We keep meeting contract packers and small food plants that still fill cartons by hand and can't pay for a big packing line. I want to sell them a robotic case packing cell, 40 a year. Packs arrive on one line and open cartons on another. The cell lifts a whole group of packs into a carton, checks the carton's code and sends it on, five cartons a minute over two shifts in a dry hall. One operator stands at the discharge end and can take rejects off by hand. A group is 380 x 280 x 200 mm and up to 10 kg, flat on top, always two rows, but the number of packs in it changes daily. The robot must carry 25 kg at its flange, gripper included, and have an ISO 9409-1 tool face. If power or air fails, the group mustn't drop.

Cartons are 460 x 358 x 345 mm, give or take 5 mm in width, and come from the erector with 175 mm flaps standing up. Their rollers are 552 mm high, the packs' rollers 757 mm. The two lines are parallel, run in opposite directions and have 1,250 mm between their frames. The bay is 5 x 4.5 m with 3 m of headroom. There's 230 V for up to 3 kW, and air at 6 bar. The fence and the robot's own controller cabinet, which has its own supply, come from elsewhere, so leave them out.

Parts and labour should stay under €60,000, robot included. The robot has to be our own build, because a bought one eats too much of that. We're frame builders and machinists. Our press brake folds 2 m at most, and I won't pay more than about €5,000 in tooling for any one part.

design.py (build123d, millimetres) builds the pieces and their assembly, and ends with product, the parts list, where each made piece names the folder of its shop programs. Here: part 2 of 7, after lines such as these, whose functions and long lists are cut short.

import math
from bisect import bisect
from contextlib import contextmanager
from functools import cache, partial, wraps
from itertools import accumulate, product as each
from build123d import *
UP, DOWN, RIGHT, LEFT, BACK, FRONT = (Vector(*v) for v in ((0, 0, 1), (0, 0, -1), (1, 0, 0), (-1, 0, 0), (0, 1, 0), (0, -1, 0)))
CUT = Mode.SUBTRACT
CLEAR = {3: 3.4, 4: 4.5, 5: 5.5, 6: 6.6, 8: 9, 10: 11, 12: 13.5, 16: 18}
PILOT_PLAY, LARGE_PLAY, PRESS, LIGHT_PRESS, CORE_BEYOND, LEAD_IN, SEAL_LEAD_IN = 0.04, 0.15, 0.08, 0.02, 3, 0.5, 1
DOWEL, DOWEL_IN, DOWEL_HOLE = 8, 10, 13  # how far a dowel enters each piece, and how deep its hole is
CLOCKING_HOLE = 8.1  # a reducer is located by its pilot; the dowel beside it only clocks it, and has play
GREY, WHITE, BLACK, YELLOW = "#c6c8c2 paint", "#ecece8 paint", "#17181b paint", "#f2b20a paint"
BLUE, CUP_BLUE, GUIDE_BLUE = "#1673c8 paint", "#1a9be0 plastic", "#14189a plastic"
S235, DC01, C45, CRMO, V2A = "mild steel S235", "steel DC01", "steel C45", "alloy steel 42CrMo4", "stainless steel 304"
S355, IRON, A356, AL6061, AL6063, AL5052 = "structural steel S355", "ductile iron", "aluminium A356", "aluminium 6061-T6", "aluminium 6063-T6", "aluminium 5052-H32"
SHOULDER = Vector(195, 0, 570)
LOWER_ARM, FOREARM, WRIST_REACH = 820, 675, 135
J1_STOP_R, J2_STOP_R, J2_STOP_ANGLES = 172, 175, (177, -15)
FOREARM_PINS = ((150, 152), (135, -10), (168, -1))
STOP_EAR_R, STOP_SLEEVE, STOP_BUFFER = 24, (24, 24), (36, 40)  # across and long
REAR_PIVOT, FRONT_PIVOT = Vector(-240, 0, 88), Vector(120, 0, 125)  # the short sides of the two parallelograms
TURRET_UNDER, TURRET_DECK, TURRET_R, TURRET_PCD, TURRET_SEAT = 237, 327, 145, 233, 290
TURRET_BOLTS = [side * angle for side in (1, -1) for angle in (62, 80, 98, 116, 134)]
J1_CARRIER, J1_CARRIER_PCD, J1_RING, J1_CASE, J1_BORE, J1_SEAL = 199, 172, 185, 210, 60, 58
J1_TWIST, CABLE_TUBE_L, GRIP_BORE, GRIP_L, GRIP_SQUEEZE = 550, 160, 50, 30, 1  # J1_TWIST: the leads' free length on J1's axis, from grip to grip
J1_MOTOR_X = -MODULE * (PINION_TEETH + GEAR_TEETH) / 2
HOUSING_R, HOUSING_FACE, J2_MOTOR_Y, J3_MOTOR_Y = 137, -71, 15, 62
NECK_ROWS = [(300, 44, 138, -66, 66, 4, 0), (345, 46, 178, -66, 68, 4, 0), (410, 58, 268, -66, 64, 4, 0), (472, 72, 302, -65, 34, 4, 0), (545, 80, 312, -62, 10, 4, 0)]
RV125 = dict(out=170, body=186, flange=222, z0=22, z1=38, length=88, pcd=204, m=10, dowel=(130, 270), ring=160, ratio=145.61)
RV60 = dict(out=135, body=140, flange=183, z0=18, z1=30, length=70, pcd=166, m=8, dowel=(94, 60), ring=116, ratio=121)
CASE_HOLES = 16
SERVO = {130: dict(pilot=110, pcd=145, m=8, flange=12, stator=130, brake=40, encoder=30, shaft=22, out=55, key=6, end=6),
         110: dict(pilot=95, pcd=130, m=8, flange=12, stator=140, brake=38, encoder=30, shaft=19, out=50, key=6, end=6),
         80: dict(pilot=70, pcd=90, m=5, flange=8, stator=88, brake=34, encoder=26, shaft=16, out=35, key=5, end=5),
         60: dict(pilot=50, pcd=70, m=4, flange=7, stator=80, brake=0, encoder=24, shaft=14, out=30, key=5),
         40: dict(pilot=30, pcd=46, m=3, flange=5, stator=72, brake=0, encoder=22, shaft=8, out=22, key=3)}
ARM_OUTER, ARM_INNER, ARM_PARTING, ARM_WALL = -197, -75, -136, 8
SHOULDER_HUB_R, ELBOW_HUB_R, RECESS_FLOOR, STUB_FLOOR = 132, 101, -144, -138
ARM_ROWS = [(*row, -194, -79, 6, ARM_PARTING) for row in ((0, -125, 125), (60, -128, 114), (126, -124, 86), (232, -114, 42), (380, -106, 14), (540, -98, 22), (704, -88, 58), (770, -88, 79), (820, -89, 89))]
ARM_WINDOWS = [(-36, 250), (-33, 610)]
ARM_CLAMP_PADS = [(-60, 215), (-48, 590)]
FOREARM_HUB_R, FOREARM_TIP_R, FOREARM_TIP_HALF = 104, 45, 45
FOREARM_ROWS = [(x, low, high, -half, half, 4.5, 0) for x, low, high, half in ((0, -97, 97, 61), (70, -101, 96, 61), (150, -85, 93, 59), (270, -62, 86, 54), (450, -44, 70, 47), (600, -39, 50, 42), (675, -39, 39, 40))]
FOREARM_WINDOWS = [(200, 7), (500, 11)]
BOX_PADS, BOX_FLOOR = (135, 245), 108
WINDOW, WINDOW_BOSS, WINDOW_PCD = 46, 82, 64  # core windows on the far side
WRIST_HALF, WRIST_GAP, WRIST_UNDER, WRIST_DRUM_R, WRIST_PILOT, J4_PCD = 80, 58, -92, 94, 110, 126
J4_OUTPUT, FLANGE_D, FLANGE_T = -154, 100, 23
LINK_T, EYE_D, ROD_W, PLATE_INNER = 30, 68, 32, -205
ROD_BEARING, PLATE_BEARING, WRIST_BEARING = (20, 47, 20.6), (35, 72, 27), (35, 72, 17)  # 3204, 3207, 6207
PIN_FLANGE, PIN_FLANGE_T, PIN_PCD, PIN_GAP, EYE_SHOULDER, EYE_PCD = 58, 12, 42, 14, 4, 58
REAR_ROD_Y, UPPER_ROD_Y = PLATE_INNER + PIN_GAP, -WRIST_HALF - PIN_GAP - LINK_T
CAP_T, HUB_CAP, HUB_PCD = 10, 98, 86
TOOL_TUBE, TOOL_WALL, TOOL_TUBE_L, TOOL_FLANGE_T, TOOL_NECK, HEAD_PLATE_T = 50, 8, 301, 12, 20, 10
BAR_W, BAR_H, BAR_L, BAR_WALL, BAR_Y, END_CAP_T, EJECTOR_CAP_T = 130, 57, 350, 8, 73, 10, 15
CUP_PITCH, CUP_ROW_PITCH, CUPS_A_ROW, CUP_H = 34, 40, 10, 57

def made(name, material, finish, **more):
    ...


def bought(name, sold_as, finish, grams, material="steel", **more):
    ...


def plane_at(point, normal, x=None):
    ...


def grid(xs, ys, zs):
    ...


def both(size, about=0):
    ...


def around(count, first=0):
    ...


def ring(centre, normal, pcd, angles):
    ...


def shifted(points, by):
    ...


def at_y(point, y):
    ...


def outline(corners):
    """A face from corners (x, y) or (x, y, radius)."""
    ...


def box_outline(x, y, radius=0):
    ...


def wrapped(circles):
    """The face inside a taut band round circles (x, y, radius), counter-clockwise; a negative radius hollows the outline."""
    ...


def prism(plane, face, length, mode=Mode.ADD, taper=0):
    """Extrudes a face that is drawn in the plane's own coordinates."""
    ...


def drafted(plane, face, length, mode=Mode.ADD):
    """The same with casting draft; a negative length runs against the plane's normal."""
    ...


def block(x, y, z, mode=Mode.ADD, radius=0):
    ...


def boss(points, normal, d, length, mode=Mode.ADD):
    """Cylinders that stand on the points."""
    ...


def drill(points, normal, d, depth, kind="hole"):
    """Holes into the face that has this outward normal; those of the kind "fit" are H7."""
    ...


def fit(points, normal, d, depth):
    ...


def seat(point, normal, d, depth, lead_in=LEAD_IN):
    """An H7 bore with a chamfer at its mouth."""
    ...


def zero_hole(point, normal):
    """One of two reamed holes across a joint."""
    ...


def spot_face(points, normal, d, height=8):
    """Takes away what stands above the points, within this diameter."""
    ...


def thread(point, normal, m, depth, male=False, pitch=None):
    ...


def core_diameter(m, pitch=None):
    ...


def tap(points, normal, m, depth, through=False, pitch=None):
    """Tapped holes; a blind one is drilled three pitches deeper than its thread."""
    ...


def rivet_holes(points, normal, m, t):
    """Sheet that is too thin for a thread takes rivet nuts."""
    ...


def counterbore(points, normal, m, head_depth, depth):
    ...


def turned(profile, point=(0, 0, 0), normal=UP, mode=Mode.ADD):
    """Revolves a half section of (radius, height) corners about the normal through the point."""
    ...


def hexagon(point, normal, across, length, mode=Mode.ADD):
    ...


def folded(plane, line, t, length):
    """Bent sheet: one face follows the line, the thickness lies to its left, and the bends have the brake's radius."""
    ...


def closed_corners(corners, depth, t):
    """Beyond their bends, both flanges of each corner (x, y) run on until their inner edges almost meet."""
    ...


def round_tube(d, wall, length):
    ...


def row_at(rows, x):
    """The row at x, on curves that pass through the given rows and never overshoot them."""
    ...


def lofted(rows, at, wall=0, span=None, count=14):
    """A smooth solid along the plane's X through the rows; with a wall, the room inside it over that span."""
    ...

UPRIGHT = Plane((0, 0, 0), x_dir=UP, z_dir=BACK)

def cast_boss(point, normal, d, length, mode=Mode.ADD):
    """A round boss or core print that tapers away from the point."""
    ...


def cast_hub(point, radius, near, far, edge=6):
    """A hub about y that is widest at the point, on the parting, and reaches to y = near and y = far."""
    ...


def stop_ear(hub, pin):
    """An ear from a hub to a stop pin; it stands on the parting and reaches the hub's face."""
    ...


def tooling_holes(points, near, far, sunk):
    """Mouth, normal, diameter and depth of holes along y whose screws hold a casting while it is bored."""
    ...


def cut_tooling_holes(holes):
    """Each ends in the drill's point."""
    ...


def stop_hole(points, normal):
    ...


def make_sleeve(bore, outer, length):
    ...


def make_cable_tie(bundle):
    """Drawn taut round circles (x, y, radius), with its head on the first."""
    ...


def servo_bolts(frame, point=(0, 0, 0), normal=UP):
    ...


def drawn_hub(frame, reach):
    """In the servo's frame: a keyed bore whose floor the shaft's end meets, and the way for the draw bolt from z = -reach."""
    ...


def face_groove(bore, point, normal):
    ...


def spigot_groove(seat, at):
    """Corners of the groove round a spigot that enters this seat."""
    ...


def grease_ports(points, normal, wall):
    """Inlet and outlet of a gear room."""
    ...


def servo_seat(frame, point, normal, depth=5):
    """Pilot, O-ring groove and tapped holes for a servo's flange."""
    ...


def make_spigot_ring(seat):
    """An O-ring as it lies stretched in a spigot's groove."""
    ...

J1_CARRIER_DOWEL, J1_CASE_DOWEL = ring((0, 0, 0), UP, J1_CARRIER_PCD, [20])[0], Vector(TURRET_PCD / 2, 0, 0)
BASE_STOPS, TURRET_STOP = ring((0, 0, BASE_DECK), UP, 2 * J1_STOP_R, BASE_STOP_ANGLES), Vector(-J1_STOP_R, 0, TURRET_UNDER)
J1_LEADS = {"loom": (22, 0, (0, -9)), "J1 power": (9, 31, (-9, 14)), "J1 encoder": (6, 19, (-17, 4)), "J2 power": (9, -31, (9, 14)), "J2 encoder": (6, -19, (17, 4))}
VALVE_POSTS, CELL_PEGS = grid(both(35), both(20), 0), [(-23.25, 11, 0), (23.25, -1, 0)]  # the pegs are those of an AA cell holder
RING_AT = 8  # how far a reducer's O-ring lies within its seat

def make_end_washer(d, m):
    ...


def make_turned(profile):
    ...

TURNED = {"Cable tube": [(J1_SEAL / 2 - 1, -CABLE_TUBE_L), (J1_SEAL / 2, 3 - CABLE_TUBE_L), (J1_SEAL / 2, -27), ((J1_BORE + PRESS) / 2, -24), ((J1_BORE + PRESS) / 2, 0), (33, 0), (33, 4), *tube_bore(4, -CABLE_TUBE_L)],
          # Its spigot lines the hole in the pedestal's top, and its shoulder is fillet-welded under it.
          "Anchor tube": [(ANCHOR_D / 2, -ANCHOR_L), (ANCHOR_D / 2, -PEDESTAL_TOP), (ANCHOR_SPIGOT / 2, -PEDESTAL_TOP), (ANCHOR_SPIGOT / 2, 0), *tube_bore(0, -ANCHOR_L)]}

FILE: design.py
make_pin_washer = made("Pin washer", S235, "blackened steel")(partial(make_end_washer, 28, 8))
make_stub_washer = made("Stub washer", S235, "blackened steel")(partial(make_end_washer, 45, 8))
make_cable_tube = made("Cable tube", C45, "blackened steel")(partial(make_turned, TURNED["Cable tube"]))
make_anchor_tube = made("Anchor tube", S235, BLACK)(partial(make_turned, TURNED["Anchor tube"]))


@bought("Cable grip", "split rubber cable insert for a 50 mm bore, with five holes", "black rubber", 40, "rubber NBR")
def make_cable_grip():
    """Its tube squeezes it shut on the leads. One turns with the turret, one stands in the anchor tube."""
    with BuildPart() as grip:
        boss((0, 0, 0), DOWN, GRIP_BORE + GRIP_SQUEEZE, GRIP_L)
        for d, _, place in J1_LEADS.values():
            drill((*place, 0), UP, d, GRIP_L)
    return grip.part


# ---------------------------------------------------------------- turret and J2
BRACKET_FOOT = Vector(-55, PLATE_INNER, 282)
BRACKET_BOLTS, BRACKET_DOWELS = grid(both(40), 0, both(10)), grid(both(16), 0, 0)
NECK_WINDOW, NECK_WINDOW_Y, TUBE_SEAT = Vector(135, 0, 385), 68, 72
J2_STOPS = ring((0, HOUSING_FACE, 0), FRONT, 2 * J2_STOP_R, J2_STOP_ANGLES)
J3_STOPS = [ring((0, HOUSING_FACE, 0), FRONT, 2 * r, [angle])[0] for r, angle in FOREARM_PINS]
J2_ZERO = RIGHT.rotate(Axis.Y, -20)
GREASE = {"J1": grid(-36, both(80), TURRET_DECK), "J2": grid(both(78), J2_MOTOR_Y, 0), "J3": grid(both(70), J3_MOTOR_Y, 0)}


def window_boss(point, normal, length):
    cast_boss(Vector(point) - Vector(normal) * length, normal, WINDOW_BOSS + 2, length + 3)


def window_seat(point, normal):
    """The spot face and tapped holes for a core cover."""
    spot_face(point, normal, WINDOW_BOSS + 2)
    tap(ring(point, normal, WINDOW_PCD, around(4, 45)), normal, 4, 8)


@cache
def turret_skin():
    with BuildPart() as drum:
        side = box_outline((-260, 220), (TURRET_UNDER - 6, TURRET_DECK + 5))
        drafted(Plane.XZ, side, 150)
        drafted(Plane.XZ, side, -150)
        prism(Plane.XY, wrapped([(0, 0, TURRET_R), (J1_MOTOR_X, 0, 94)]), 400, Mode.INTERSECT)
    with BuildPart() as skin:
        add(drum.part)
        drafted(Plane.XZ.offset(60), box_outline(both(60, BRACKET_FOOT.X), both(25, BRACKET_FOOT.Z), 12), -PLATE_INNER - 57)
        add(lofted(NECK_ROWS, UPRIGHT, count=10))
        cast_hub(tuple(SHOULDER), HOUSING_R, HOUSING_FACE - 3, J2_MOTOR_Y + 3)
        window_boss(at_y(NECK_WINDOW, NECK_WINDOW_Y), BACK, 24)
        for pin in J2_STOPS:
            stop_ear(SHOULDER, SHOULDER + pin)
    return skin.part


@cache
def turret_cores():
    """The gear room, the reducer's bore and the hollow neck, each with its prints."""
    with BuildPart() as gears:
        turned([(0, 170), (100, 180), (100, TURRET_DECK - 25, 6), (25, TURRET_DECK - 25), (25, 372), (0, 376)])
        turned([(0, 263), (60, 263, 6), (60, TURRET_DECK - 25, 6), (0, TURRET_DECK - 25)], (J1_MOTOR_X, 0, 0))
    with BuildPart() as bore:
        turned([(0, -115), (86, -115), (89, -15, 3), (36.5, -15), (37, 0), (35, 55), (0, 55)], SHOULDER, BACK)
    with BuildPart() as neck:
        add(lofted(NECK_ROWS, UPRIGHT, 14, (338, 478), 8))
        boss(at_y(SHOULDER, -80), BACK, 228, 160, CUT)
        cast_boss(at_y(NECK_WINDOW, 0), BACK, WINDOW + 4, NECK_WINDOW_Y + 45)
    return gears.part, bore.part, neck.part


def case_dowel(rv, y=HOUSING_FACE):
    return Vector(rv["pcd"] / 2, y, 0)


def case_bolts(rv, y=HOUSING_FACE):
    return ring((0, y, 0), FRONT, rv["pcd"], around(CASE_HOLES, 180 / CASE_HOLES))


def output_dowel(rv, y):
    return ring((0, y, 0), FRONT, rv["dowel"][0], rv["dowel"][1:])[0]


def reducer_seat(rv, centre, stops):
    """Bore, dowel hole and tapped holes for a reducer's case, and the seats of the joint's stops, in the face at y = HOUSING_FACE."""
    face = at_y(centre, HOUSING_FACE)
    seat(face, FRONT, rv["body"], rv["length"] - rv["z1"] + 2, SEAL_LEAD_IN)
    fit(centre + case_dowel(rv), FRONT, DOWEL, DOWEL_HOLE)
    tap(shifted(case_bolts(rv), centre), FRONT, rv["m"], 2 * rv["m"] + 2)
    spot_face(shifted(stops, centre), FRONT, 100, 4)
    stop_hole(shifted(stops, centre), FRONT)


def j1_motor_pad():
    return box_outline(both(67, J1_MOTOR_X), both(67), 12)


@made("Turret", IRON, WHITE)
def make_turret():
    with BuildPart() as turret:
        add(turret_skin())
        add(list(turret_cores()), mode=CUT)
        block(both(250), both(250), (200, TURRET_UNDER), CUT)
        seat((0, 0, TURRET_UNDER), DOWN, J1_CASE, 23, SEAL_LEAD_IN)
        fit(J1_CASE_DOWEL + UP * TURRET_UNDER, DOWN, DOWEL, DOWEL_HOLE)
        stop_hole(TURRET_STOP, DOWN)
        spot_face((J1_MOTOR_X, 0, TURRET_DECK), UP, 133, 6)
        prism(Plane.XY.offset(TURRET_DECK), j1_motor_pad(), 6, CUT)
        boss((0, 0, TURRET_DECK), UP, TUBE_SEAT, 6, CUT)
        servo_seat(130, (J1_MOTOR_X, 0, TURRET_DECK), UP)
        drill((J1_MOTOR_X, 0, TURRET_DECK - 5), UP, 62, 20)
        fit((0, 0, TURRET_DECK - 26), DOWN, J1_BORE, 31)
        spot_face(GREASE["J1"], UP, 18, 6)
        grease_ports(GREASE["J1"], UP, 25)
        counterbore(ring((0, 0, TURRET_DECK + 6), UP, TURRET_PCD, TURRET_BOLTS), UP, 10, TURRET_DECK + 6 - TURRET_SEAT, TURRET_DECK + 6 - TURRET_UNDER)
        spot_face(at_y(SHOULDER, HOUSING_FACE), FRONT, 2 * HOUSING_R + 2, 4)
        reducer_seat(RV125, SHOULDER, J2_STOPS)
        spot_face(at_y(SHOULDER, J2_MOTOR_Y), BACK, 180, 18)
        servo_seat(130, at_y(SHOULDER, J2_MOTOR_Y), BACK)
        grease_ports(shifted(GREASE["J2"], SHOULDER), BACK, 30)
        spot_face(BRACKET_FOOT, FRONT, 140, 4)
        tap(shifted(BRACKET_BOLTS, BRACKET_FOOT), FRONT, 8, 18)
        fit(shifted(BRACKET_DOWELS, BRACKET_FOOT), FRONT, 8, 14)
        window_seat(at_y(NECK_WINDOW, NECK_WINDOW_Y), BACK)
        zero_hole((0, TURRET_R, TURRET_UNDER + 14), BACK)
        zero_hole(at_y(SHOULDER, HOUSING_FACE + 12) + J2_ZERO * (HOUSING_R - 1), J2_ZERO)
    return turret.part


@made("Core cover", AL5052, WHITE)
def make_core_cover():
    with BuildPart() as cover:
        boss((0, 0, 0), UP, WINDOW_BOSS - 4, 2)
        drill(ring((0, 0, 0), UP, WINDOW_PCD, around(4, 45)), DOWN, CLEAR[4], 2)
    return cover.part


def shoulder_bolts(y):
    """Three clusters of four."""
    return [p for centre, a in zip(ring((0, y, 0), FRONT, 106, around(3, 90)), around(3, 90)) for p in ring(centre, FRONT, 35, around(4, a))]


def elbow_bolts(y):
    return ring((0, y, 0), FRONT, 94, [group + step for group in around(3, 0) for step in (-26, 0, 26)])


def make_reducer_case(rv):
    """About y, with the output face on y = 0 and the motor toward +y."""
    bore, body = rv["out"] / 2 - 4.95, (rv["body"] - LARGE_PLAY) / 2
    with BuildPart() as case:
        turned([(bore, 10), (body - 2, 10), (body - 2, rv["z0"]), (rv["flange"] / 2, rv["z0"]), (rv["flange"] / 2, rv["z1"]), (body, rv["z1"]), *spigot_groove(rv["body"], rv["z1"] + RING_AT), (body, rv["length"]), (bore, rv["length"])], normal=BACK)
        drill(case_bolts(rv, rv["z0"]), FRONT, CLEAR[rv["m"]], rv["z1"] - rv["z0"])
        drill(case_dowel(rv, rv["z0"]), FRONT, CLOCKING_HOLE, rv["z1"] - rv["z0"])
    return case.part


def make_reducer_output(rv, bolts, m):
    r = (rv["out"] - LARGE_PLAY) / 2
    with BuildPart() as output:
        turned([(0, 0), (r, 0), (r, 9.5), (rv["out"] / 2 - 5, 9.5), (rv["out"] / 2 - 5, rv["length"] - 1), (19.2, rv["length"] - 1), (19.2, 58), (10.2, 58), (10.2, 10), (0, 10)], normal=BACK)
        tap(bolts(0), FRONT, m, 23)
        drill(output_dowel(rv, 0), FRONT, CLOCKING_HOLE, DOWEL_HOLE)
    return output.part


def make_input_gear(frame, reach):
    """The reducer's input shaft, in the servo's frame; its teeth lie inside the unit."""
    out = SERVO[frame]["out"]
    with BuildPart() as gear:
        boss((0, 0, -8), DOWN, 38, out - 3)
        boss((0, 0, -8), DOWN, 20, reach - 8)
        drawn_hub(frame, reach)
    return gear.part


J2_OUTPUT_Y, J3_OUTPUT_Y = HOUSING_FACE - RV125["z1"], HOUSING_FACE - RV60["z1"]
for _joint, _rv, _bolts, _m, _frame, _reach, _sold, _grams, _case_grams in (
        ("J2", RV125, shoulder_bolts, 12, 130, J2_MOTOR_Y - J2_OUTPUT_Y - 14, "cycloidal reducer RV-125N, ratio 145.61, 1225 N m, with main bearings, seals and input gear for a draw bolt; output tapped 12 x M12 in three clusters", 13900, 5300),
        ("J3", RV60, elbow_bolts, 10, 110, J3_MOTOR_Y - J3_OUTPUT_Y - 14, "cycloidal reducer RV-60N, ratio 121, 600 N m, with main bearings, seals and input gear for a draw bolt; output tapped 9 x M10 on 94", 8900, 2300)):
    bought(f"{_joint} reducer case", _sold, "steel", _case_grams)(partial(make_reducer_case, _rv))
    bought(f"{_joint} reducer output", _sold, "steel", _grams - _case_grams)(partial(make_reducer_output, _rv, _bolts, _m))
    bought(f"{_joint} reducer O-ring", _sold, "black rubber", 3, "rubber NBR")(partial(make_spigot_ring, _rv["body"]))
    bought(f"{_joint} input gear", _sold, "steel", 480)(partial(make_input_gear, _frame, _reach))


# ---------------------------------------------------------------- lower arm, about the shoulder
ELBOW = Vector(0, 0, LOWER_ARM)
ARM_WINDOW_Y, ARM_PAD_Y = ARM_INNER - 2, ARM_OUTER + 1
STUB_FLANGE, STUB_FLANGE_T, STUB_PILOT, STUB_PILOT_DEPTH = 122, 20, 40, 10
ELBOW_TOOLING = tooling_holes(shifted(elbow_bolts(0)[1::3], ELBOW), STUB_FLOOR, J3_OUTPUT_Y, 13)  # opened into bolt holes, so that the wall within the O-ring stays shut


@cache
def lower_arm_skin():
    with BuildPart() as skin:
        add(lofted(ARM_ROWS, UPRIGHT))
        cast_hub((0, ARM_PARTING, 0), SHOULDER_HUB_R, ARM_OUTER, ARM_INNER + 3, 9)
        cast_hub((0, ARM_PARTING, LOWER_ARM), ELBOW_HUB_R, ARM_OUTER, ARM_INNER + 3, 4)
        for x, z in ARM_WINDOWS:
            window_boss((x, ARM_WINDOW_Y, z), BACK, 24)
        for x, z in ARM_CLAMP_PADS:
            cast_boss((x, ARM_OUTER + 20, z), FRONT, 56, 22)
        turned([(0, RECESS_FLOOR - 3), (86, RECESS_FLOOR - 3, 5), (97, ARM_OUTER - 1), (0, ARM_OUTER - 1)], normal=BACK, mode=CUT)
        turned([(0, STUB_FLOOR - 3), (66, STUB_FLOOR - 3, 5), (73, ARM_OUTER - 1), (0, ARM_OUTER - 1)], ELBOW, BACK, CUT)
        cast_boss((0, ARM_INNER + 4, 0), FRONT, RV125["flange"] - 2, 31, CUT)
        cast_boss((0, ARM_INNER + 4, LOWER_ARM), FRONT, RV60["flange"] - 3, 23, CUT)
    return skin.part


@cache
def lower_arm_core():
    """The hollow between the hubs, with a print through each window."""
    with BuildPart() as core:
        add(lofted(ARM_ROWS, UPRIGHT, ARM_WALL, (84, 756)))
        for z, radius in ((0, 120), (LOWER_ARM, 99)):
            boss((0, ARM_OUTER, z), BACK, 2 * radius, ARM_INNER - ARM_OUTER, CUT)
        for x, z in ARM_WINDOWS:
            cast_boss((x, ARM_WINDOW_Y, z), FRONT, WINDOW_BOSS, 17, CUT)
            cast_boss((x, ARM_PARTING, z), BACK, WINDOW + 4, 105)
        for x, z in ARM_CLAMP_PADS:
            cast_boss((x, ARM_OUTER, z), BACK, 54, 21, CUT)
    return core.part


@made("Lower arm", A356, WHITE)
def make_lower_arm():
    with BuildPart() as arm:
        add(lower_arm_skin())
        add(lower_arm_core(), mode=CUT)
        for centre, radius, rv, output in ((Vector(), SHOULDER_HUB_R, RV125, J2_OUTPUT_Y), (ELBOW, ELBOW_HUB_R, RV60, J3_OUTPUT_Y)):
            spot_face(at_y(centre, ARM_INNER), BACK, 2 * radius + 2, 4)
            drill(at_y(centre, ARM_INNER), BACK, rv["flange"] + 4, ARM_INNER - output - 4)
            seat(at_y(centre, output + 4), BACK, rv["out"], 4)
            fit(centre + output_dowel(rv, output), BACK, DOWEL, DOWEL_HOLE)
            face_groove(rv["ring"], at_y(centre, output), BACK)
        spot_face((0, RECESS_FLOOR, 0), FRONT, 168, 6)
        drill(shoulder_bolts(RECESS_FLOOR), FRONT, CLEAR[12], J2_OUTPUT_Y - RECESS_FLOOR)
        spot_face(at_y(ELBOW, STUB_FLOOR), FRONT, STUB_FLANGE + 4, 6)
        seat(at_y(ELBOW, STUB_FLOOR), FRONT, STUB_PILOT, STUB_PILOT_DEPTH)
        drill(shifted(elbow_bolts(STUB_FLOOR), ELBOW), FRONT, CLEAR[10], J3_OUTPUT_Y - STUB_FLOOR)
        for x, z in ARM_WINDOWS:
            window_seat((x, ARM_WINDOW_Y, z), BACK)
        for x, z in ARM_CLAMP_PADS:
            spot_face((x, ARM_PAD_Y, z), FRONT, 58, 4)
            tap(grid(both(14, x), ARM_PAD_Y, z), FRONT, 6, 13)
        zero_hole(BACK * (ARM_INNER - 14) + J2_ZERO * (SHOULDER_HUB_R - 1), J2_ZERO)
        zero_hole(at_y(ELBOW, ARM_INNER - 34) + UP * ELBOW_HUB_R, UP)
        cut_tooling_holes(ELBOW_TOOLING)
    return arm.part


CONDUIT, CLAMP_SEAT, CLAMP_BRACKET_T, SHOULDER_BOW = 28, 35, 5, Vector(-30, -395, 20)
CLAMP_AT, CLAMP_STAND_OFF = Vector(-44, -CLAMP_BRACKET_T, 80), (0, 42)  # the elbow plate swings behind the upper clamp


@made("Clamp bracket", S235, BLACK)
def make_clamp_bracket():
    with BuildPart() as bracket:
        prism(Plane.XZ, outline([(-28, -14, 6), (28, -14, 6), (28, 12, 6), (-12, 58, 10), (-12, 96, 4), (-76, 96, 4), (-76, 64, 4), (-28, 50, 10)]), CLAMP_BRACKET_T)
        drill(grid(both(14), 0, 0), BACK, CLEAR[6], CLAMP_BRACKET_T)
        tap(shifted(grid(both(23), 0, 0), CLAMP_AT), FRONT, 5, CLAMP_BRACKET_T, True)
    return bracket.part


@bought("Conduit clamp", "hinged conduit clamp for corrugated conduit 28", "black plastic", 45, "PA6")
def make_conduit_clamp():
    """Stands on z = 0; the conduit runs along y."""
    with BuildPart() as clamp:
        block(both(30), both(16), (0, 46), radius=4)
        boss((0, -16, 24), BACK, CONDUIT + 1, 32, CUT)
        counterbore(grid(both(23), 0, 46), UP, 5, 46 - CLAMP_SEAT, 46)
    return clamp.part


# ---------------------------------------------------------------- forearm, about the elbow
TIP = Vector(FOREARM, 0, 0)
WRIST_SHAFT, SHAFT_COLLAR, SHAFT_SHOULDER, WRIST_SHIM, J3_MOTOR_WALL = 40, 46, WRIST_GAP + 2, (56, 71.8, 0.2), 23


FOREARM_TOOLING = tooling_holes(ring((0, 0, 0), FRONT, 186, (67.5, 180, 292.5)), HOUSING_FACE, J3_MOTOR_Y, 16) + tooling_holes([TIP + LEFT * 32], *both(FOREARM_TIP_HALF), 16)


FOREARM_SADDLES = [Vector(x, 0, round(row_at(FOREARM_ROWS, x)[2]) + 3) for x in (375, 475, 575)]  # pads for the bundle's ties


def forearm_window_y(x):
    return round(row_at(FOREARM_ROWS, x)[4]) + 3


@cache
def forearm_skin():
    with BuildPart() as skin:
        add(lofted(FOREARM_ROWS, Plane.XZ))
        cast_hub((0, 0, 0), FOREARM_HUB_R, HOUSING_FACE - 3, J3_MOTOR_Y + 3)
        cast_hub(tuple(TIP), FOREARM_TIP_R, -FOREARM_TIP_HALF - 2, FOREARM_TIP_HALF + 2, 4)
        for x, z in FOREARM_WINDOWS:
            window_boss((x, forearm_window_y(x), z), BACK, 24)
        for x, side in each(BOX_PADS, (1, -1)):
            drafted(Plane.XZ, box_outline(both(15, x), (72, BOX_FLOOR + 3), 4), side * 32)
        for pad, side in each(FOREARM_SADDLES, (1, -1)):
            drafted(Plane.XZ, box_outline(both(10, pad.X), (pad.Z - 8, pad.Z + 3), 2), side * 9)
        drafted(Plane.XZ.offset(40), box_outline((278, 366), (-14, 34), 5), 19)  # pad of the rating plate
        for pin in J3_STOPS:
            stop_ear(Vector(), pin)
    return skin.part


@cache
def forearm_cores():
    """The reducer's room, the hollow of the beam and the eye at its tip."""
    with BuildPart() as hub:
        turned([(0, -115), (64, -115), (66, -34), (86, -34, 6), (87, 0), (86, J3_MOTOR_Y - J3_MOTOR_WALL, 6), (43, J3_MOTOR_Y - J3_MOTOR_WALL), (41, 105), (0, 105)], normal=BACK)
    with BuildPart() as room:
        add(lofted(FOREARM_ROWS, Plane.XZ, ARM_WALL - 1, (108, 622)))
        for x, z in FOREARM_WINDOWS:
            cast_boss((x, forearm_window_y(x), z), FRONT, WINDOW_BOSS, 17, CUT)
            cast_boss((x, 0, z), BACK, WINDOW + 4, forearm_window_y(x) + 45)
        for pin in J3_STOPS[1:]:
            cast_boss(pin, BACK, 2 * STOP_EAR_R + 16, 44, CUT)
    with BuildPart() as eye:
        for way in (FRONT, BACK):
            cast_boss(TIP, way, WRIST_SHAFT - 5, FOREARM_TIP_HALF + 35)
    return hub.part, room.part, eye.part

@made("Forearm", A356, WHITE)
def make_forearm():
    with BuildPart() as arm:
        add(forearm_skin())
        add(list(forearm_cores()), mode=CUT)
        spot_face((0, HOUSING_FACE, 0), FRONT, 2 * FOREARM_HUB_R + 2, 4)
        reducer_seat(RV60, Vector(), J3_STOPS)
        spot_face((0, J3_MOTOR_Y, 0), BACK, 2 * FOREARM_HUB_R + 2, 4)
        servo_seat(110, (0, J3_MOTOR_Y, 0), BACK, J3_MOTOR_WALL)
        grease_ports(GREASE["J3"], BACK, J3_MOTOR_WALL)
        for way in (FRONT, BACK):
            spot_face(TIP + way * FOREARM_TIP_HALF, way, 2 * FOREARM_TIP_R + 2, 4)
        seat(TIP + FRONT * FOREARM_TIP_HALF, FRONT, WRIST_SHAFT, 2 * FOREARM_TIP_HALF)
        for x, z in FOREARM_WINDOWS:
            window_seat((x, forearm_window_y(x), z), BACK)
        block((BOX_PADS[0] - 20, BOX_PADS[1] + 20), both(40), (BOX_FLOOR, BOX_FLOOR + 8), CUT)
        tap(grid(BOX_PADS, both(18), BOX_FLOOR), UP, 6, 12)
        spot_face(FOREARM_SADDLES, UP, 30, 3)
        tap(FOREARM_SADDLES, UP, 4, 12, True)
        zero_hole((0, HOUSING_FACE + 12, FOREARM_HUB_R - 1), UP)
        cut_tooling_holes(FOREARM_TOOLING)
    return arm.part


BOX_X, BOX_HALF, BOX_H, BOX_EAR, POST_X, POST_TOP = (90, 282), 62, 112, 20, -10, 176
BOX_SCREWS = grid((BOX_X[0] - 12, BOX_X[1] + 12), both(45), 3)
VALVE_BOARD_AT, VALVE_AT, POST_CLAMP = Vector(190, -30, 3), Vector(200, 32, 3), Vector(POST_X + 26, 0, POST_TOP)
BOX_PORT_Z, BOX_SIDE_PORT_X, BOX_NOTCH, BOX_GROMMET_BORE = 30, 125, 34, 30
BOX_PORTS = [(Vector(BOX_X[0], 0, BOX_PORT_Z), LEFT), (Vector(BOX_X[1], 0, BOX_PORT_Z), RIGHT), (Vector(BOX_SIDE_PORT_X, BOX_HALF, BOX_PORT_Z), BACK)]
BOX_WINDOW, GAUGE_AT, GAUGE_SCREWS = ((-48, -24), (48, 92)), Vector(262, -36, 3), grid(both(10), 0, 0)


@made("Box floor", DC01, BLACK)
def make_box_floor():
    """Carries the forearm box; its tail is bent up as the conduit's post."""
    with BuildPart() as floor:
        folded(Plane.XZ.offset(-31), [(POST_X + 42, POST_TOP), (POST_X, POST_TOP), (POST_X, 0), (BOX_X[0], 0)], 3, 62)
        block((BOX_X[0] - BOX_EAR, BOX_X[1] + BOX_EAR), both(BOX_HALF), (0, 3), radius=6)
        drill(grid(BOX_PADS, both(18), 3), UP, CLEAR[6], 3)
        rivet_holes(BOX_SCREWS + shifted(grid(both(20), 0, 0), VALVE_AT) + shifted(GAUGE_SCREWS, GAUGE_AT), UP, 4, 3)
        tap(shifted(VALVE_POSTS, VALVE_BOARD_AT), UP, 3, 3, True)
        drill(shifted(grid(0, both(23), 0), POST_CLAMP), UP, CLEAR[5], 3)
        drill(grid(POST_X, both(18), POST_TOP - 50), LEFT, 5, 3)
    return floor.part


def eared_box(length, width, depth):
    """A folded box with its face on z = 0 and an ear at each end."""
    w, h, corner = length / 2, width / 2, 3.75
    folded(Plane.XZ.offset(corner - h), [(-w - BOX_EAR, depth - 1.5), (-w, depth - 1.5), (-w, 0), (w, 0), (w, depth - 1.5), (w + BOX_EAR, depth - 1.5)], 1.5, 2 * (h - corner))
    folded(Plane.YZ.offset(corner - w), [(-h, depth - 1), (-h, 0), (h, 0), (h, depth - 1)], 1.5, 2 * (w - corner))
    closed_corners(each(both(w), both(h)), depth - corner, 1.5)


def box_notch(lip=0):
    """A port about the origin that is open down to the floor, and the wider step at its mouth that lets the cover's ears pass a grommet's lips."""
    r = BOX_NOTCH / 2
    return outline([(-r - lip, -BOX_PORT_Z), (r + lip, -BOX_PORT_Z), (r + lip, r + lip, r + lip), (-r - lip, r + lip, r + lip)]), box_outline(both(r + 5), (-BOX_PORT_Z, 4 - BOX_PORT_Z))


@bought("Box grommet", f"split slide-in grommet, bore {BOX_GROMMET_BORE}, for a {BOX_NOTCH} mm notch in 1.5 mm sheet", "black rubber", 8, "rubber NBR")
def make_box_grommet():
    """Stands on the floor, and stays on the leads when the cover is lifted."""
    with BuildPart() as grommet:
        for face in box_notch():
            prism(Plane.XY, face, -1.5)
        for z in (-3.5, 0):
            prism(Plane.XY.offset(z), box_notch(3)[0], 2)
        drill((0, 0, 2), UP, BOX_GROMMET_BORE, 5.5)
    return grommet.part


@made("Box cover", AL5052, BLACK)
def make_box_cover():
    """Its ports are open to the rim, so it goes on last and lifts off with every lead in place."""
    half, middle = (BOX_X[1] - BOX_X[0]) / 2, sum(BOX_X) / 2
    with BuildPart() as cover:
        eared_box(2 * half, 2 * BOX_HALF, BOX_H)
        drill([Vector(p.X - middle, p.Y, BOX_H) for p in BOX_SCREWS], UP, CLEAR[4], 1.5)
        for (port, way), face in each(BOX_PORTS, box_notch()):
            out = Vector(way.X, -way.Y)
            prism(plane_at((port.X - middle, -port.Y, BOX_H - port.Z), out, DOWN.cross(out)).offset(-1.5), face, BOX_EAR + 1.5, CUT)
        prism(Plane.YZ.offset(half), box_outline(sorted(-y for y in BOX_WINDOW[0]), sorted(BOX_H - z for z in BOX_WINDOW[1]), 2), -1.5, CUT)
    return cover.part


VALVE_OUTLETS = grid(42, 0, (26, 10))  # suction and blow-off


@bought("Vacuum valve", "double 2/2 solenoid poppet valve G1/4 without exhaust ports, ejector air normally open, blow-off normally closed and vacuum-tight, 24 V 2 x 2.4 W, with push-in fittings and a gauge port at the blow-off outlet", "aluminium", 290, "aluminium")
def make_vacuum_valve():
    with BuildPart() as valve:
        block(both(32), both(11), (0, 35))
        block(both(14), both(11), (35, 66), radius=3)
        boss((-42, 0, 20), RIGHT, 14, 10)
        boss(VALVE_OUTLETS, LEFT, 14, 10)
        counterbore(grid(both(20), 0, 35), UP, 4, 4, 35)
        drill(grid(both(20), 0, 66), UP, 8, 31)
    return valve.part


@bought("Vacuum switch", "digital vacuum switch on a foot, -1 to 10 bar, 24 V PNP, 4 mm push-in port", "black plastic", 70, "PBT-GF30")
def make_vacuum_switch():
    """Its display faces the window in the box."""
    with BuildPart() as switch:
        block(both(16), both(12), (0, 3), radius=2)
        block(both(4), both(12), (3, BOX_WINDOW[1][0]))
        block((-4, 4), both(12), BOX_WINDOW[1])
        boss((0, 12, 62), BACK, 8, 8)
        drill(GAUGE_SCREWS, DOWN, CLEAR[4], 3)
    return switch.part


# ---------------------------------------------------------------- levelling linkage
def flange_screws(point, normal=FRONT, pcd=PIN_PCD, first=45):
    return ring(point, normal, pcd, around(4, first))


def pin_profile(reach, flange=PIN_FLANGE_T):
    """Pilot below z = 0, flange, shank, and the journal from z = reach."""
    journal, end, shank = ROD_BEARING[0] / 2 + 0.005, reach + ROD_BEARING[2] - 0.4, 13 if reach < 30 else 16
    neck = [(shank, flange)] + [(shank, reach - 8), (13, reach - 5)] * (reach > 30)
    return [(0, -8), (9.4, -8), (10 - PILOT_PLAY / 2, -7.4), (10 - PILOT_PLAY / 2, 0), (PIN_FLANGE / 2, 0), (PIN_FLANGE / 2, flange - 0.6), (PIN_FLANGE / 2 - 0.6, flange),
            *neck, (13, reach), (journal, reach), (journal, end - 0.6), (journal - 0.6, end), (0, end)]


def make_pin(reach, from_behind=True):
    with BuildPart() as pin:
        turned(pin_profile(reach))
        tap((0, 0, reach + ROD_BEARING[2] - 0.4), UP, 8, 16)
        if from_behind:
            tap(flange_screws((0, 0, 0), UP), DOWN, 6, PIN_FLANGE_T, True)
        else:
            counterbore(flange_screws((0, 0, PIN_FLANGE_T), UP), UP, 6, 6, PIN_FLANGE_T)
    return pin.part


SHORT_REACH, LONG_REACH = PIN_GAP + EYE_SHOULDER, UPPER_ROD_Y - PLATE_INNER + EYE_SHOULDER
make_rod_pin = made("Rod pin", CRMO, "blackened steel")(partial(make_pin, SHORT_REACH))
make_long_rod_pin = made("Long rod pin", CRMO, "blackened steel")(partial(make_pin, LONG_REACH))
make_wrist_rod_pin = made("Wrist rod pin", CRMO, "blackened steel")(partial(make_pin, SHORT_REACH, False))


def cap_profile(outer, seat, spigot, room, depth):
    """A blind cap on z = 0; its spigot bears on a bearing's outer ring, and its room clears the end screw."""
    pilot = seat / 2 - PILOT_PLAY
    return [(0, CAP_T), (outer / 2 - 2, CAP_T), (outer / 2, CAP_T - 2), (outer / 2, 0), (pilot, 0), (pilot, 0.5 - spigot), (pilot - 0.5, -spigot), (room / 2, -spigot), (room / 2, depth), (0, depth)]


def make_cap(profile, pcd):
    with BuildPart() as cap:
        turned(profile)
        counterbore(flange_screws((0, 0, CAP_T), UP, pcd), UP, 4, 3, CAP_T)
    return cap.part


EYE_CAP = cap_profile(EYE_D, ROD_BEARING[1], LINK_T - EYE_SHOULDER - ROD_BEARING[2], 41, 5)
WRIST_CAP = cap_profile(HUB_CAP, WRIST_BEARING[1], WRIST_HALF - SHAFT_SHOULDER - WRIST_BEARING[2] - WRIST_SHIM[2], 64, 6.5)
PLATE_CAP = [(0, 14), (HUB_CAP / 2 - 14, 14), (HUB_CAP / 2 - 12, CAP_T), *WRIST_CAP[1:4], (32, 0), (32, 10.5), (0, 10.5)]
make_eye_cap = made("Eye cap", AL6061, BLACK)(partial(make_cap, EYE_CAP, EYE_PCD))
make_wrist_cap = made("Wrist cap", AL6061, BLACK)(partial(make_cap, WRIST_CAP, HUB_PCD))
make_plate_cap = made("Plate cap", AL6061, BLACK)(partial(make_cap, PLATE_CAP, HUB_PCD))


def rod_outline(length):
    eye, half, blend = EYE_D / 2, ROD_W / 2, 60
    run = math.sqrt((eye + blend) ** 2 - (half + blend) ** 2)
    touch = Vector(run, half + blend) * (eye / (eye + blend))
    a, b, c, d = Vector(touch.X, touch.Y), Vector(run, half), Vector(length - run, half), Vector(length - touch.X, touch.Y)
    flip = lambda p: Vector(p.X, -p.Y)
    side = lambda f: [Edge.make_tangent_arc(f(b), LEFT, f(a)), Edge.make_line(f(b), f(c)), Edge.make_tangent_arc(f(c), RIGHT, f(d))]
    return Face(Wire([*side(Vector), *side(flip), Edge.make_three_point_arc(a, (-eye, 0), flip(a)), Edge.make_three_point_arc(d, (length + eye, 0), flip(d))]))


ROD_FLUTE, ROD_FLUTE_DEPTH, ROD_FLUTE_END = 18, 5, 75


def rod_flute(length):
    return wrapped([(ROD_FLUTE_END, 0, ROD_FLUTE / 2), (length - ROD_FLUTE_END, 0, ROD_FLUTE / 2)])


def make_rod(length, second_eye):
    """Fluted on both faces. The first eye opens upward, the second as named."""
    with BuildPart() as rod:
        prism(Plane.XY, rod_outline(length), LINK_T)
        prism(Plane.XY, rod_flute(length), ROD_FLUTE_DEPTH, CUT)
        prism(Plane.XY.offset(LINK_T), rod_flute(length), -ROD_FLUTE_DEPTH, CUT)
        for x, way in ((0, UP), (length, second_eye)):
            mouth = Vector(x, 0, LINK_T / 2) + way * (LINK_T / 2)
            seat(mouth, way, ROD_BEARING[1], LINK_T - EYE_SHOULDER)
            drill(mouth - way * (LINK_T - EYE_SHOULDER), way, 41, EYE_SHOULDER)
            tap(flange_screws(mouth, way, EYE_PCD), way, 4, 11)
    return rod.part


make_rear_rod = made("Rear rod", AL6061, BLACK)(partial(make_rod, LOWER_ARM, UP))
make_upper_rod = made("Upper rod", AL6061, BLACK)(partial(make_rod, FOREARM, DOWN))


def pin_seat(point):
    """Pilot and screw holes for a rod pin on the underside of a 30 mm link."""
    fit((*point, LINK_T), UP, 20, LINK_T)
    counterbore(flange_screws((*point, LINK_T), UP), UP, 6, 5, LINK_T)


def elbow_plate_outline():
    rear, front = (REAR_PIVOT.X, REAR_PIVOT.Z), (FRONT_PIVOT.X, FRONT_PIVOT.Z)
    return wrapped([(0, 0, 54), (92, 22, -36), (*front, 34), (-10, -330, 500), (*rear, 34), (-92, -32, -36)])


def elbow_plate_window():
    return outline([(-200, 92, 9), (-56, 36, 14), (-10, 66, 30), (38, 50, 12), (92, 122, 11), (-10, 141, 300), (-110, 130, 300)])


PLATE_FLUTE, PLATE_FLUTE_DEPTH = 16, 4


def elbow_plate_flute():
    """Follows the bow of the upper rim, on the outer face."""
    return Face(Wire([Edge.make_circle(484, Plane((-10, -330, 0)), 82, 108)]).offset_2d(PLATE_FLUTE / 2))


@made("Elbow plate", AL6061, BLACK)
def make_elbow_plate():
    with BuildPart() as plate:
        prism(Plane.XY, elbow_plate_outline(), LINK_T)
        prism(Plane.XY, elbow_plate_window(), LINK_T, CUT)
        prism(Plane.XY.offset(LINK_T), elbow_plate_flute(), -PLATE_FLUTE_DEPTH, CUT)
        seat((0, 0, LINK_T), UP, PLATE_BEARING[1], PLATE_BEARING[2])
        drill((0, 0, LINK_T - PLATE_BEARING[2]), UP, 64, LINK_T - PLATE_BEARING[2])
        tap(flange_screws((0, 0, LINK_T), UP, HUB_PCD), UP, 4, 11)
        for pivot in (REAR_PIVOT, FRONT_PIVOT):
            pin_seat((pivot.X, pivot.Z))
    return plate.part


BRACKET_PIVOT = SHOULDER + REAR_PIVOT - BRACKET_FOOT
# The conduit starts under the shoulder and points along its axis, where the way to the lower arm's clamp changes little with J2.
GLAND_AT, GLAND_PLATE_SCREWS, GLAND_PLATE_T, GLAND_THREAD, GLAND_HEX = Vector(160, 0, 118), grid(both(22, 4), 0, 118), 5, 32, 41


def rod_bracket_outline():
    return wrapped([(-42, -12, 14), (42, -12, 14), (42, 18, 14), (228, 250, -195), (BRACKET_PIVOT.X, BRACKET_PIVOT.Z, 34), (-212, 250, -195), (-42, 18, 14)])


@made("Rod bracket", AL6061, BLACK)
def make_rod_bracket():
    with BuildPart() as bracket:
        prism(Plane.XY, rod_bracket_outline(), LINK_T)
        counterbore([Vector(p.X, p.Z, LINK_T) for p in BRACKET_BOLTS], UP, 8, 10, LINK_T)
        fit([Vector(p.X, p.Z, 0) for p in BRACKET_DOWELS], DOWN, 8, 13)
        pin_seat((BRACKET_PIVOT.X, BRACKET_PIVOT.Z))
        tap([Vector(p.X, p.Z, 0) for p in GLAND_PLATE_SCREWS], DOWN, 6, 13)
    return bracket.part


@made("Conduit plate", S235, BLACK)
def make_conduit_plate():
    """Holds the conduit's fitting on the back of the rod bracket."""
    with BuildPart() as plate:
        prism(Plane.XZ, wrapped([(GLAND_PLATE_SCREWS[0].X, GLAND_AT.Z, 18), (GLAND_AT.X, GLAND_AT.Z, 28)]), -GLAND_PLATE_T)
        drill(GLAND_PLATE_SCREWS, FRONT, CLEAR[6], GLAND_PLATE_T)
        drill(GLAND_AT, FRONT, GLAND_THREAD + 0.5, GLAND_PLATE_T)
    return plate.part


@bought("Conduit fitting", "straight swivel fitting M32 x 1.5 for corrugated conduit 28", "black plastic", 32, "PA6")
def make_conduit_fitting():
    with BuildPart() as fitting:
        boss((0, 0, 0), DOWN, GLAND_THREAD, 13)
        hexagon((0, 0, 0), UP, GLAND_HEX, 8)
        boss((0, 0, 8), UP, CONDUIT + 10, 22)
        drill((0, 0, 30), UP, CONDUIT + 0.6, 20)
        drill((0, 0, 10), UP, CONDUIT - 3, 23)
        thread((0, 0, 0), UP, GLAND_THREAD, 13, True, pitch=1.5)
    return fitting.part


@bought("Conduit nut", "lock nut M32 x 1.5 for a conduit fitting", "black plastic", 6, "PA6")
def make_conduit_nut():
    with BuildPart() as nut:
        hexagon((0, 0, 0), UP, GLAND_HEX, 7)
        tap((0, 0, 0), DOWN, GLAND_THREAD, 7, True, pitch=1.5)
    return nut.part


STUB_REACH = STUB_FLOOR - PLATE_INNER + LINK_T - PLATE_BEARING[2]
STUB_END = STUB_REACH + PLATE_BEARING[2] - 0.4
STUB_SHANK, STUB_BORE, STUB_BORE_END = 52, 30, STUB_REACH - 14  # bored from the pilot to save weight
STUB_PROFILE = [(0, STUB_BORE_END), (STUB_BORE / 2, STUB_BORE_END), (STUB_BORE / 2, -8), (STUB_PILOT / 2 - 0.6, -8), ((STUB_PILOT - PILOT_PLAY) / 2, -7.4), ((STUB_PILOT - PILOT_PLAY) / 2, 0), (STUB_FLANGE / 2, 0), (STUB_FLANGE / 2, STUB_FLANGE_T - 1), (STUB_FLANGE / 2 - 1, STUB_FLANGE_T),
                (STUB_SHANK / 2 + 2, STUB_FLANGE_T), (STUB_SHANK / 2, STUB_FLANGE_T + 2), (STUB_SHANK / 2, STUB_REACH - 8), (23, STUB_REACH - 4), (23, STUB_REACH), (17.505, STUB_REACH), (17.505, STUB_END - 0.6), (16.9, STUB_END), (0, STUB_END)]


@made("Elbow stub", C45, "zinc steel")
def make_elbow_stub():
    with BuildPart() as stub:
        turned(STUB_PROFILE)
        counterbore([Vector(p.X, p.Z, STUB_FLANGE_T) for p in elbow_bolts(0)], UP, 10, 7, STUB_FLANGE_T)
        tap((0, 0, STUB_END), UP, 8, 16)
    return stub.part


# ---------------------------------------------------------------- wrist, about its pivot
# The shaft stops on its collar, and its end screws clamp forearm, spacer and inner rings. The caps press the outer rings through shims,
# which are chosen at assembly for 0.1 of preload on the pair, so that the wrist has no end play.
J4, WRIST_SEAT = Vector(WRIST_REACH, 0, WRIST_UNDER), WRIST_BEARING[1]
WRIST_SADDLE, WRIST_BOW = Vector(142, -WRIST_GAP, 102), Vector(-24, 108, 70)  # the bundle's tie inside the tall cheek, and its slack beside the pivot
SHAFT_END, SHAFT_JOURNAL, SHAFT_BODY = SHAFT_SHOULDER + WRIST_BEARING[2] - 0.4, WRIST_BEARING[0] / 2 + 0.005, (WRIST_SHAFT + LIGHT_PRESS) / 2
TURNED["Wrist shaft"] = [(0, -SHAFT_END), (SHAFT_JOURNAL - 0.6, -SHAFT_END), (SHAFT_JOURNAL, 0.6 - SHAFT_END), (SHAFT_JOURNAL, -SHAFT_SHOULDER), (SHAFT_COLLAR / 2, -SHAFT_SHOULDER), (SHAFT_COLLAR / 2, -FOREARM_TIP_HALF),
                         (SHAFT_BODY, -FOREARM_TIP_HALF), (SHAFT_BODY, FOREARM_TIP_HALF - 4), (SHAFT_BODY - 1, FOREARM_TIP_HALF - 1), (SHAFT_JOURNAL, FOREARM_TIP_HALF - 1),
                         (SHAFT_JOURNAL, SHAFT_END - 0.6), (SHAFT_JOURNAL - 0.6, SHAFT_END), (0, SHAFT_END)]
TURNED["Wrist spacer"] = [(17.6, 0), (SHAFT_COLLAR / 2, 0), (SHAFT_COLLAR / 2, SHAFT_SHOULDER - FOREARM_TIP_HALF), (17.6, SHAFT_SHOULDER - FOREARM_TIP_HALF)]
make_wrist_spacer = made("Wrist spacer", C45, "blackened steel")(partial(make_turned, TURNED["Wrist spacer"]))
make_wrist_shim = bought("Wrist shim", "shim ring DIN 988 56 x 72 x 0.2, from a set in steps of 0.05", "steel", 2.5)(partial(make_sleeve, *WRIST_SHIM))


@made("Wrist shaft", CRMO, "steel")
def make_wrist_shaft():
    with BuildPart() as shaft:
        turned(TURNED["Wrist shaft"])
        for way in (UP, DOWN):
            tap(way * SHAFT_END, way, 8, 16)
    return shaft.part


@cache
def wrist_skin():
    with BuildPart() as drum:
        side = box_outline((0, 270), (WRIST_UNDER - 5, WRIST_UNDER + 44))
        drafted(Plane.XZ, side, 105)
        drafted(Plane.XZ, side, -105)
        boss((WRIST_REACH, 0, -120), UP, 2 * WRIST_DRUM_R, 100, Mode.INTERSECT)
    with BuildPart() as cheek:
        drafted(Plane.XZ, wrapped([(0, 0, 50), (62, -76, 14), (186, -76, 14), (FRONT_PIVOT.X, FRONT_PIVOT.Z, 33)]), WRIST_HALF - 4)
        fillet(cheek.faces().sort_by(Axis.Y)[0].edges(), 6)
    with BuildPart() as far_cheek:
        drafted(Plane.XZ, wrapped([(0, 0, 50), (62, -76, 14), (150, -76, 14), (140, -46, 14)]), 4 - WRIST_HALF)
        fillet(far_cheek.faces().sort_by(Axis.Y)[-1].edges(), 6)
    with BuildPart() as skin:
        add([drum.part, cheek.part, far_cheek.part])
        cast_hub((0, 0, 0), 53, -WRIST_HALF - 3, WRIST_HALF + 3, 2)
        cast_boss(FRONT_PIVOT, FRONT, 70, WRIST_HALF + 3)
    return skin.part


@cache
def wrist_core():
    """The gap between the cheeks, the window, and the rough bores."""
    with BuildPart() as core:
        gap = outline([(-95, -125), (28, -125), (34, WRIST_UNDER + 36, 8), (270, WRIST_UNDER + 36), (270, 195), (-95, 195)])
        prism(Plane.XZ.offset(-WRIST_GAP), gap, 2 * WRIST_GAP)
        drafted(Plane.XZ.offset(50), outline([(76, -36, 8), (148, -36, 8), (134, 76, 8), (76, 30, 8)]), 55)
        turned([(0, -40), (51, -36), (51, 45), (0, 45)], J4)
        for way in (FRONT, BACK):
            cast_boss((0, 0, 0), way, 68, 110)
    return core.part


@made("Wrist", A356, WHITE)
def make_wrist():
    with BuildPart() as wrist:
        add(wrist_skin())
        add(wrist_core(), mode=CUT)
        spot_face(J4, DOWN, 2 * WRIST_DRUM_R + 10, 6)
        seat(J4, DOWN, WRIST_PILOT, 37)
        tap(ring(J4, UP, J4_PCD, around(8, 22.5)), DOWN, 6, 14)
        for way in (FRONT, BACK):
            spot_face(way * WRIST_HALF, way, 110, 4)
            seat(way * WRIST_HALF, way, WRIST_SEAT, WRIST_HALF - WRIST_GAP)
            tap(flange_screws(way * WRIST_HALF, way, HUB_PCD, 0), way, 4, 11)
        top = at_y(FRONT_PIVOT, -WRIST_HALF)
        spot_face(top, FRONT, 74, 4)
        fit(top, FRONT, 20, 10)
        tap(flange_screws(top), FRONT, 6, 14)
        tap(WRIST_SADDLE, BACK, 4, 11)
        zero_hole(J4 + Vector(0, -WRIST_DRUM_R, 14), FRONT)
    return wrist.part


GEARHEAD = "strain wave gearhead size 32, flange 138, ratio 80, with crossed roller output bearing for 313 N m and motor adaptor"
J4_MOTOR_Z, J4_DROP, FLANGE_SCREWS = 32, WRIST_UNDER - J4_OUTPUT, around(12, 15)


@bought("J4 reducer case", GEARHEAD, "steel", 2500)
def make_j4_reducer_case():
    with BuildPart() as case:
        pilot = (WRIST_PILOT - LARGE_PLAY) / 2
        turned([(35, J4_MOTOR_Z), (pilot, J4_MOTOR_Z), (pilot, 0), (69, 0), (69, -10), (54, -10), (54, -26), (52, -28), (52, 2 - J4_DROP), (40.05, 2 - J4_DROP), (40.05, -18), (16.2, -18), (16.2, J4_MOTOR_Z - 5), (35, J4_MOTOR_Z - 5)])
        drill(ring((0, 0, 0), UP, J4_PCD, around(8, 22.5)), UP, CLEAR[6], 10)
        tap(servo_bolts(80, (0, 0, J4_MOTOR_Z)), UP, 5, 14)
    return case.part


@bought("J4 reducer output", GEARHEAD, "steel", 1000)
def make_j4_reducer_output():
    with BuildPart() as output:
        turned([(0, -J4_DROP - 3), (40 - PILOT_PLAY / 2, -J4_DROP - 3), (40 - PILOT_PLAY / 2, -18.5), (16.2, -18.5), (16.2, -40), (0, -40)])
        tap(ring((0, 0, -J4_DROP - 3), UP, 63, FLANGE_SCREWS), DOWN, 6, 14)
    return output.part


def make_input_hub(reach=71):
    with BuildPart() as hub:
        boss((0, 0, -8), DOWN, 32, reach - 8)
        drawn_hub(80, reach)
    return hub.part


make_j4_wave_generator = bought("J4 wave generator", GEARHEAD, "steel", 300)(make_input_hub)


# The tool face is ISO 9409-1-80-6-M8.
TOOL_BOLTS = around(6)
NECK_END, NECK_SPIGOT = -TOOL_FLANGE_T - TOOL_NECK, TOOL_TUBE / 2 - TOOL_WALL - 0.2  # the tube is butt-welded right through to the adaptor's neck, over a spigot
FLANGE_POCKET, FLANGE_WEB = 48, 3  # behind the pilot bore, to save weight
FLANGE_PROFILE = [(0, -3), (40, -3), (40, -0.5), (40.5, 0), (FLANGE_D / 2 - 1, 0), (FLANGE_D / 2, -1), (FLANGE_D / 2, 1 - FLANGE_T), (FLANGE_D / 2 - 1, -FLANGE_T), (25.5, -FLANGE_T), (25, 0.5 - FLANGE_T), (25, 6 - FLANGE_T), (FLANGE_POCKET / 2, 6 - FLANGE_T),
                  (FLANGE_POCKET / 2, -3 - FLANGE_WEB), (0, -3 - FLANGE_WEB)]
ADAPTOR_PROFILE = [(0, 5), (24.4, 5), (25 - PILOT_PLAY / 2, 4.4), (25 - PILOT_PLAY / 2, 0), (FLANGE_D / 2, 0), (FLANGE_D / 2, 1 - TOOL_FLANGE_T), (FLANGE_D / 2 - 1, -TOOL_FLANGE_T),
                   (TOOL_TUBE / 2 + 5, -TOOL_FLANGE_T), (TOOL_TUBE / 2 + 2, -TOOL_FLANGE_T - 2), (TOOL_TUBE / 2, -TOOL_FLANGE_T - 8), (TOOL_TUBE / 2, NECK_END), (NECK_SPIGOT, NECK_END),
                   (NECK_SPIGOT, NECK_END - 9.5), (NECK_SPIGOT - 0.5, NECK_END - 10), (NECK_SPIGOT - 3, NECK_END - 10), (NECK_SPIGOT - 3, -TOOL_FLANGE_T - 2), (0, -TOOL_FLANGE_T - 2)]


@made("Tool flange", C45, "blackened steel")
def make_tool_flange():
    with BuildPart() as flange:
        turned(FLANGE_PROFILE)
        counterbore(ring((0, 0, -FLANGE_T), UP, 63, FLANGE_SCREWS), DOWN, 6, 7, FLANGE_T)
        tap(ring((0, 0, -FLANGE_T), UP, 80, TOOL_BOLTS), DOWN, 8, 13)
        fit(ring((0, 0, -FLANGE_T), UP, 80, [90]), DOWN, 8, 14)
        zero_hole((0, -FLANGE_D / 2, -FLANGE_T / 2), FRONT)  # between two tool bolts
    return flange.part


# ---------------------------------------------------------------- suction head
@made("Tool adaptor", AL6061, "aluminium")
def make_tool_adaptor():
    with BuildPart() as adaptor:
        turned(ADAPTOR_PROFILE)
        drill(ring((0, 0, 0), UP, 80, TOOL_BOLTS), UP, CLEAR[8], TOOL_FLANGE_T)
        drill(ring((0, 0, 0), UP, 80, [90]), UP, 8.2, 8)
    return adaptor.part


SPLITTER_Z, RELEASE_SPLITTER = TOOL_TUBE_L - 55, Vector(-78, 0, HEAD_PLATE_T)  # the blow-off line, which also tells the switch the vacuum


@made("Tool tube", AL6061, "aluminium")
def make_tool_tube():
    with BuildPart() as tube:
        round_tube(TOOL_TUBE, TOOL_WALL, TOOL_TUBE_L)
        tap((TOOL_TUBE / 2, 0, SPLITTER_Z), RIGHT, 5, TOOL_WALL + 1, True)
    return tube.part


@bought("Air splitter", "push-in Y union 8 mm with mounting eye", "black plastic", 18, "PBT-GF30")
def make_air_splitter():
    with BuildPart() as union:
        prism(Plane.YZ, outline([(-9, 28, 2), (-9, 8, 4), (-17, -4, 4), (-17, -26, 2), (17, -26, 2), (17, -4, 4), (9, 8, 4), (9, 28, 2)]), 16)
        drill((0, 0, 0), LEFT, CLEAR[5], 16)
    return union.part


STEM_HOSES = [(TOOL_TUBE / 2 + 8, -8), (TOOL_TUBE / 2 + 8, 8), (-TOOL_TUBE / 2 - 4, 0)]
make_stem_tie = bought("Stem tie", "cable tie 4.8 x 250", "white plastic", 1.4, "PA6")(partial(make_cable_tie, [(*STEM_HOSES[0], 4), (*STEM_HOSES[1], 4), (0, 0, TOOL_TUBE / 2), (*STEM_HOSES[2], 4), (0, 0, TOOL_TUBE / 2)]))
BAR_RIB, BAR_CAP_GRIP, GASKET_GAP = 35, 6, 0.8  # the 1 mm gasket is squeezed by a fifth
HEAD_SCREWS = grid(both(65), both(BAR_RIB, -BAR_Y) + both(BAR_RIB, BAR_Y), 0)
CUP_SEATS = grid([CUP_PITCH * (k - (CUPS_A_ROW - 1) / 2) for k in range(CUPS_A_ROW)], (-CUP_ROW_PITCH, 0, CUP_ROW_PITCH), -BAR_H)
BAR_CORNERS, BAR_PORT_X, EJECTOR_Y, EJECTOR_L = (both(BAR_W / 2 - 8), both(BAR_H / 2 - 8, -BAR_H / 2)), -150, both(21), 100
CAP_INLET, NOZZLE_FEEDS, NOZZLE_FITTING_L = Vector(0, BAR_H / 2, EJECTOR_CAP_T / 2), grid(0, both(12), 0), 16


@made("Head plate", AL6061, "aluminium")
def make_head_plate():
    with BuildPart() as plate:
        block(both(85), both(125), (0, HEAD_PLATE_T), radius=10)
        drill(HEAD_SCREWS, DOWN, CLEAR[6], HEAD_PLATE_T)
        drill((0, 0, 0), DOWN, 12, HEAD_PLATE_T)
        drill(ring((0, 0, 0), UP, 80, TOOL_BOLTS), DOWN, 15, HEAD_PLATE_T)  # for the driver
        tap(RELEASE_SPLITTER, UP, 5, HEAD_PLATE_T, True)
    return plate.part


def bar_section():
    """Outer and inner corners of the extrusion: a vacuum chamber with a slot along each side; corner bosses and two ribs keep its screw holes blind."""
    w, mid = BAR_W / 2, -BAR_H / 2
    side = [(w - 2, -BAR_H), (w, 2 - BAR_H), (w, mid - 3), (w - 3, mid - 3), (w - 3, mid + 3), (w, mid + 3), (w, -2), (w - 2, 0)]
    room = [(w - 16, BAR_WALL - BAR_H), (w - 16, 13 - BAR_H), (w - 13, 16 - BAR_H), (w - 8, 16 - BAR_H), (w - 8, -16), (w - 13, -16), (w - 16, -13), (w - 16, -BAR_WALL),
            (BAR_RIB + 6, -BAR_WALL), (BAR_RIB + 6, -19), (BAR_RIB - 6, -19), (BAR_RIB - 6, -BAR_WALL)]
    return [half + [(-y, z) for y, z in half[::-1]] for half in (side, room)]


@made("Suction bar", AL6063, "aluminium")
def make_suction_bar():
    with BuildPart() as bar:
        for corners, mode in zip(bar_section(), (Mode.ADD, CUT)):
            prism(Plane.YZ.offset(-BAR_L / 2), outline(corners), BAR_L, mode)
        tap(CUP_SEATS, DOWN, 8, BAR_WALL, True)
        tap(grid(both(65), both(BAR_RIB), 0), UP, 6, 12)
        tap((BAR_PORT_X, 0, 0), UP, 8, BAR_WALL, True)
        for way in (LEFT, RIGHT):
            tap(grid(way.X * BAR_L / 2, *BAR_CORNERS), way, 5, 13)
    return bar.part


def bar_end_outline():
    return box_outline(both(BAR_W / 2), both(BAR_H / 2), 4)


def bar_end_screws(z):
    return grid(BAR_CORNERS[0], both(BAR_H / 2 - 8), z)


def bar_cap(t):
    prism(Plane.XY, bar_end_outline(), t)
    counterbore(bar_end_screws(t), UP, 5, t - BAR_CAP_GRIP, t)


@made("Blind cap", AL6061, BLUE)
def make_blind_cap():
    with BuildPart() as cap:
        bar_cap(END_CAP_T)
    return cap.part


@made("Ejector cap", AL6061, BLUE)
def make_ejector_cap():
    """A drilled gallery leads the air from the inlet on top to two fittings on the inner face, one for each ejector's nozzle."""
    with BuildPart() as cap:
        bar_cap(EJECTOR_CAP_T)
        tap(grid(EJECTOR_Y, 0, EJECTOR_CAP_T), UP, 16, EJECTOR_CAP_T, True)
        drill(CAP_INLET, BACK, core_diameter(8), CAP_INLET.Y - NOZZLE_FEEDS[0].Y + 4)
        tap(CAP_INLET, BACK, 8, 10)
        tap(NOZZLE_FEEDS, DOWN, 5, 5.5, True)
    return cap.part
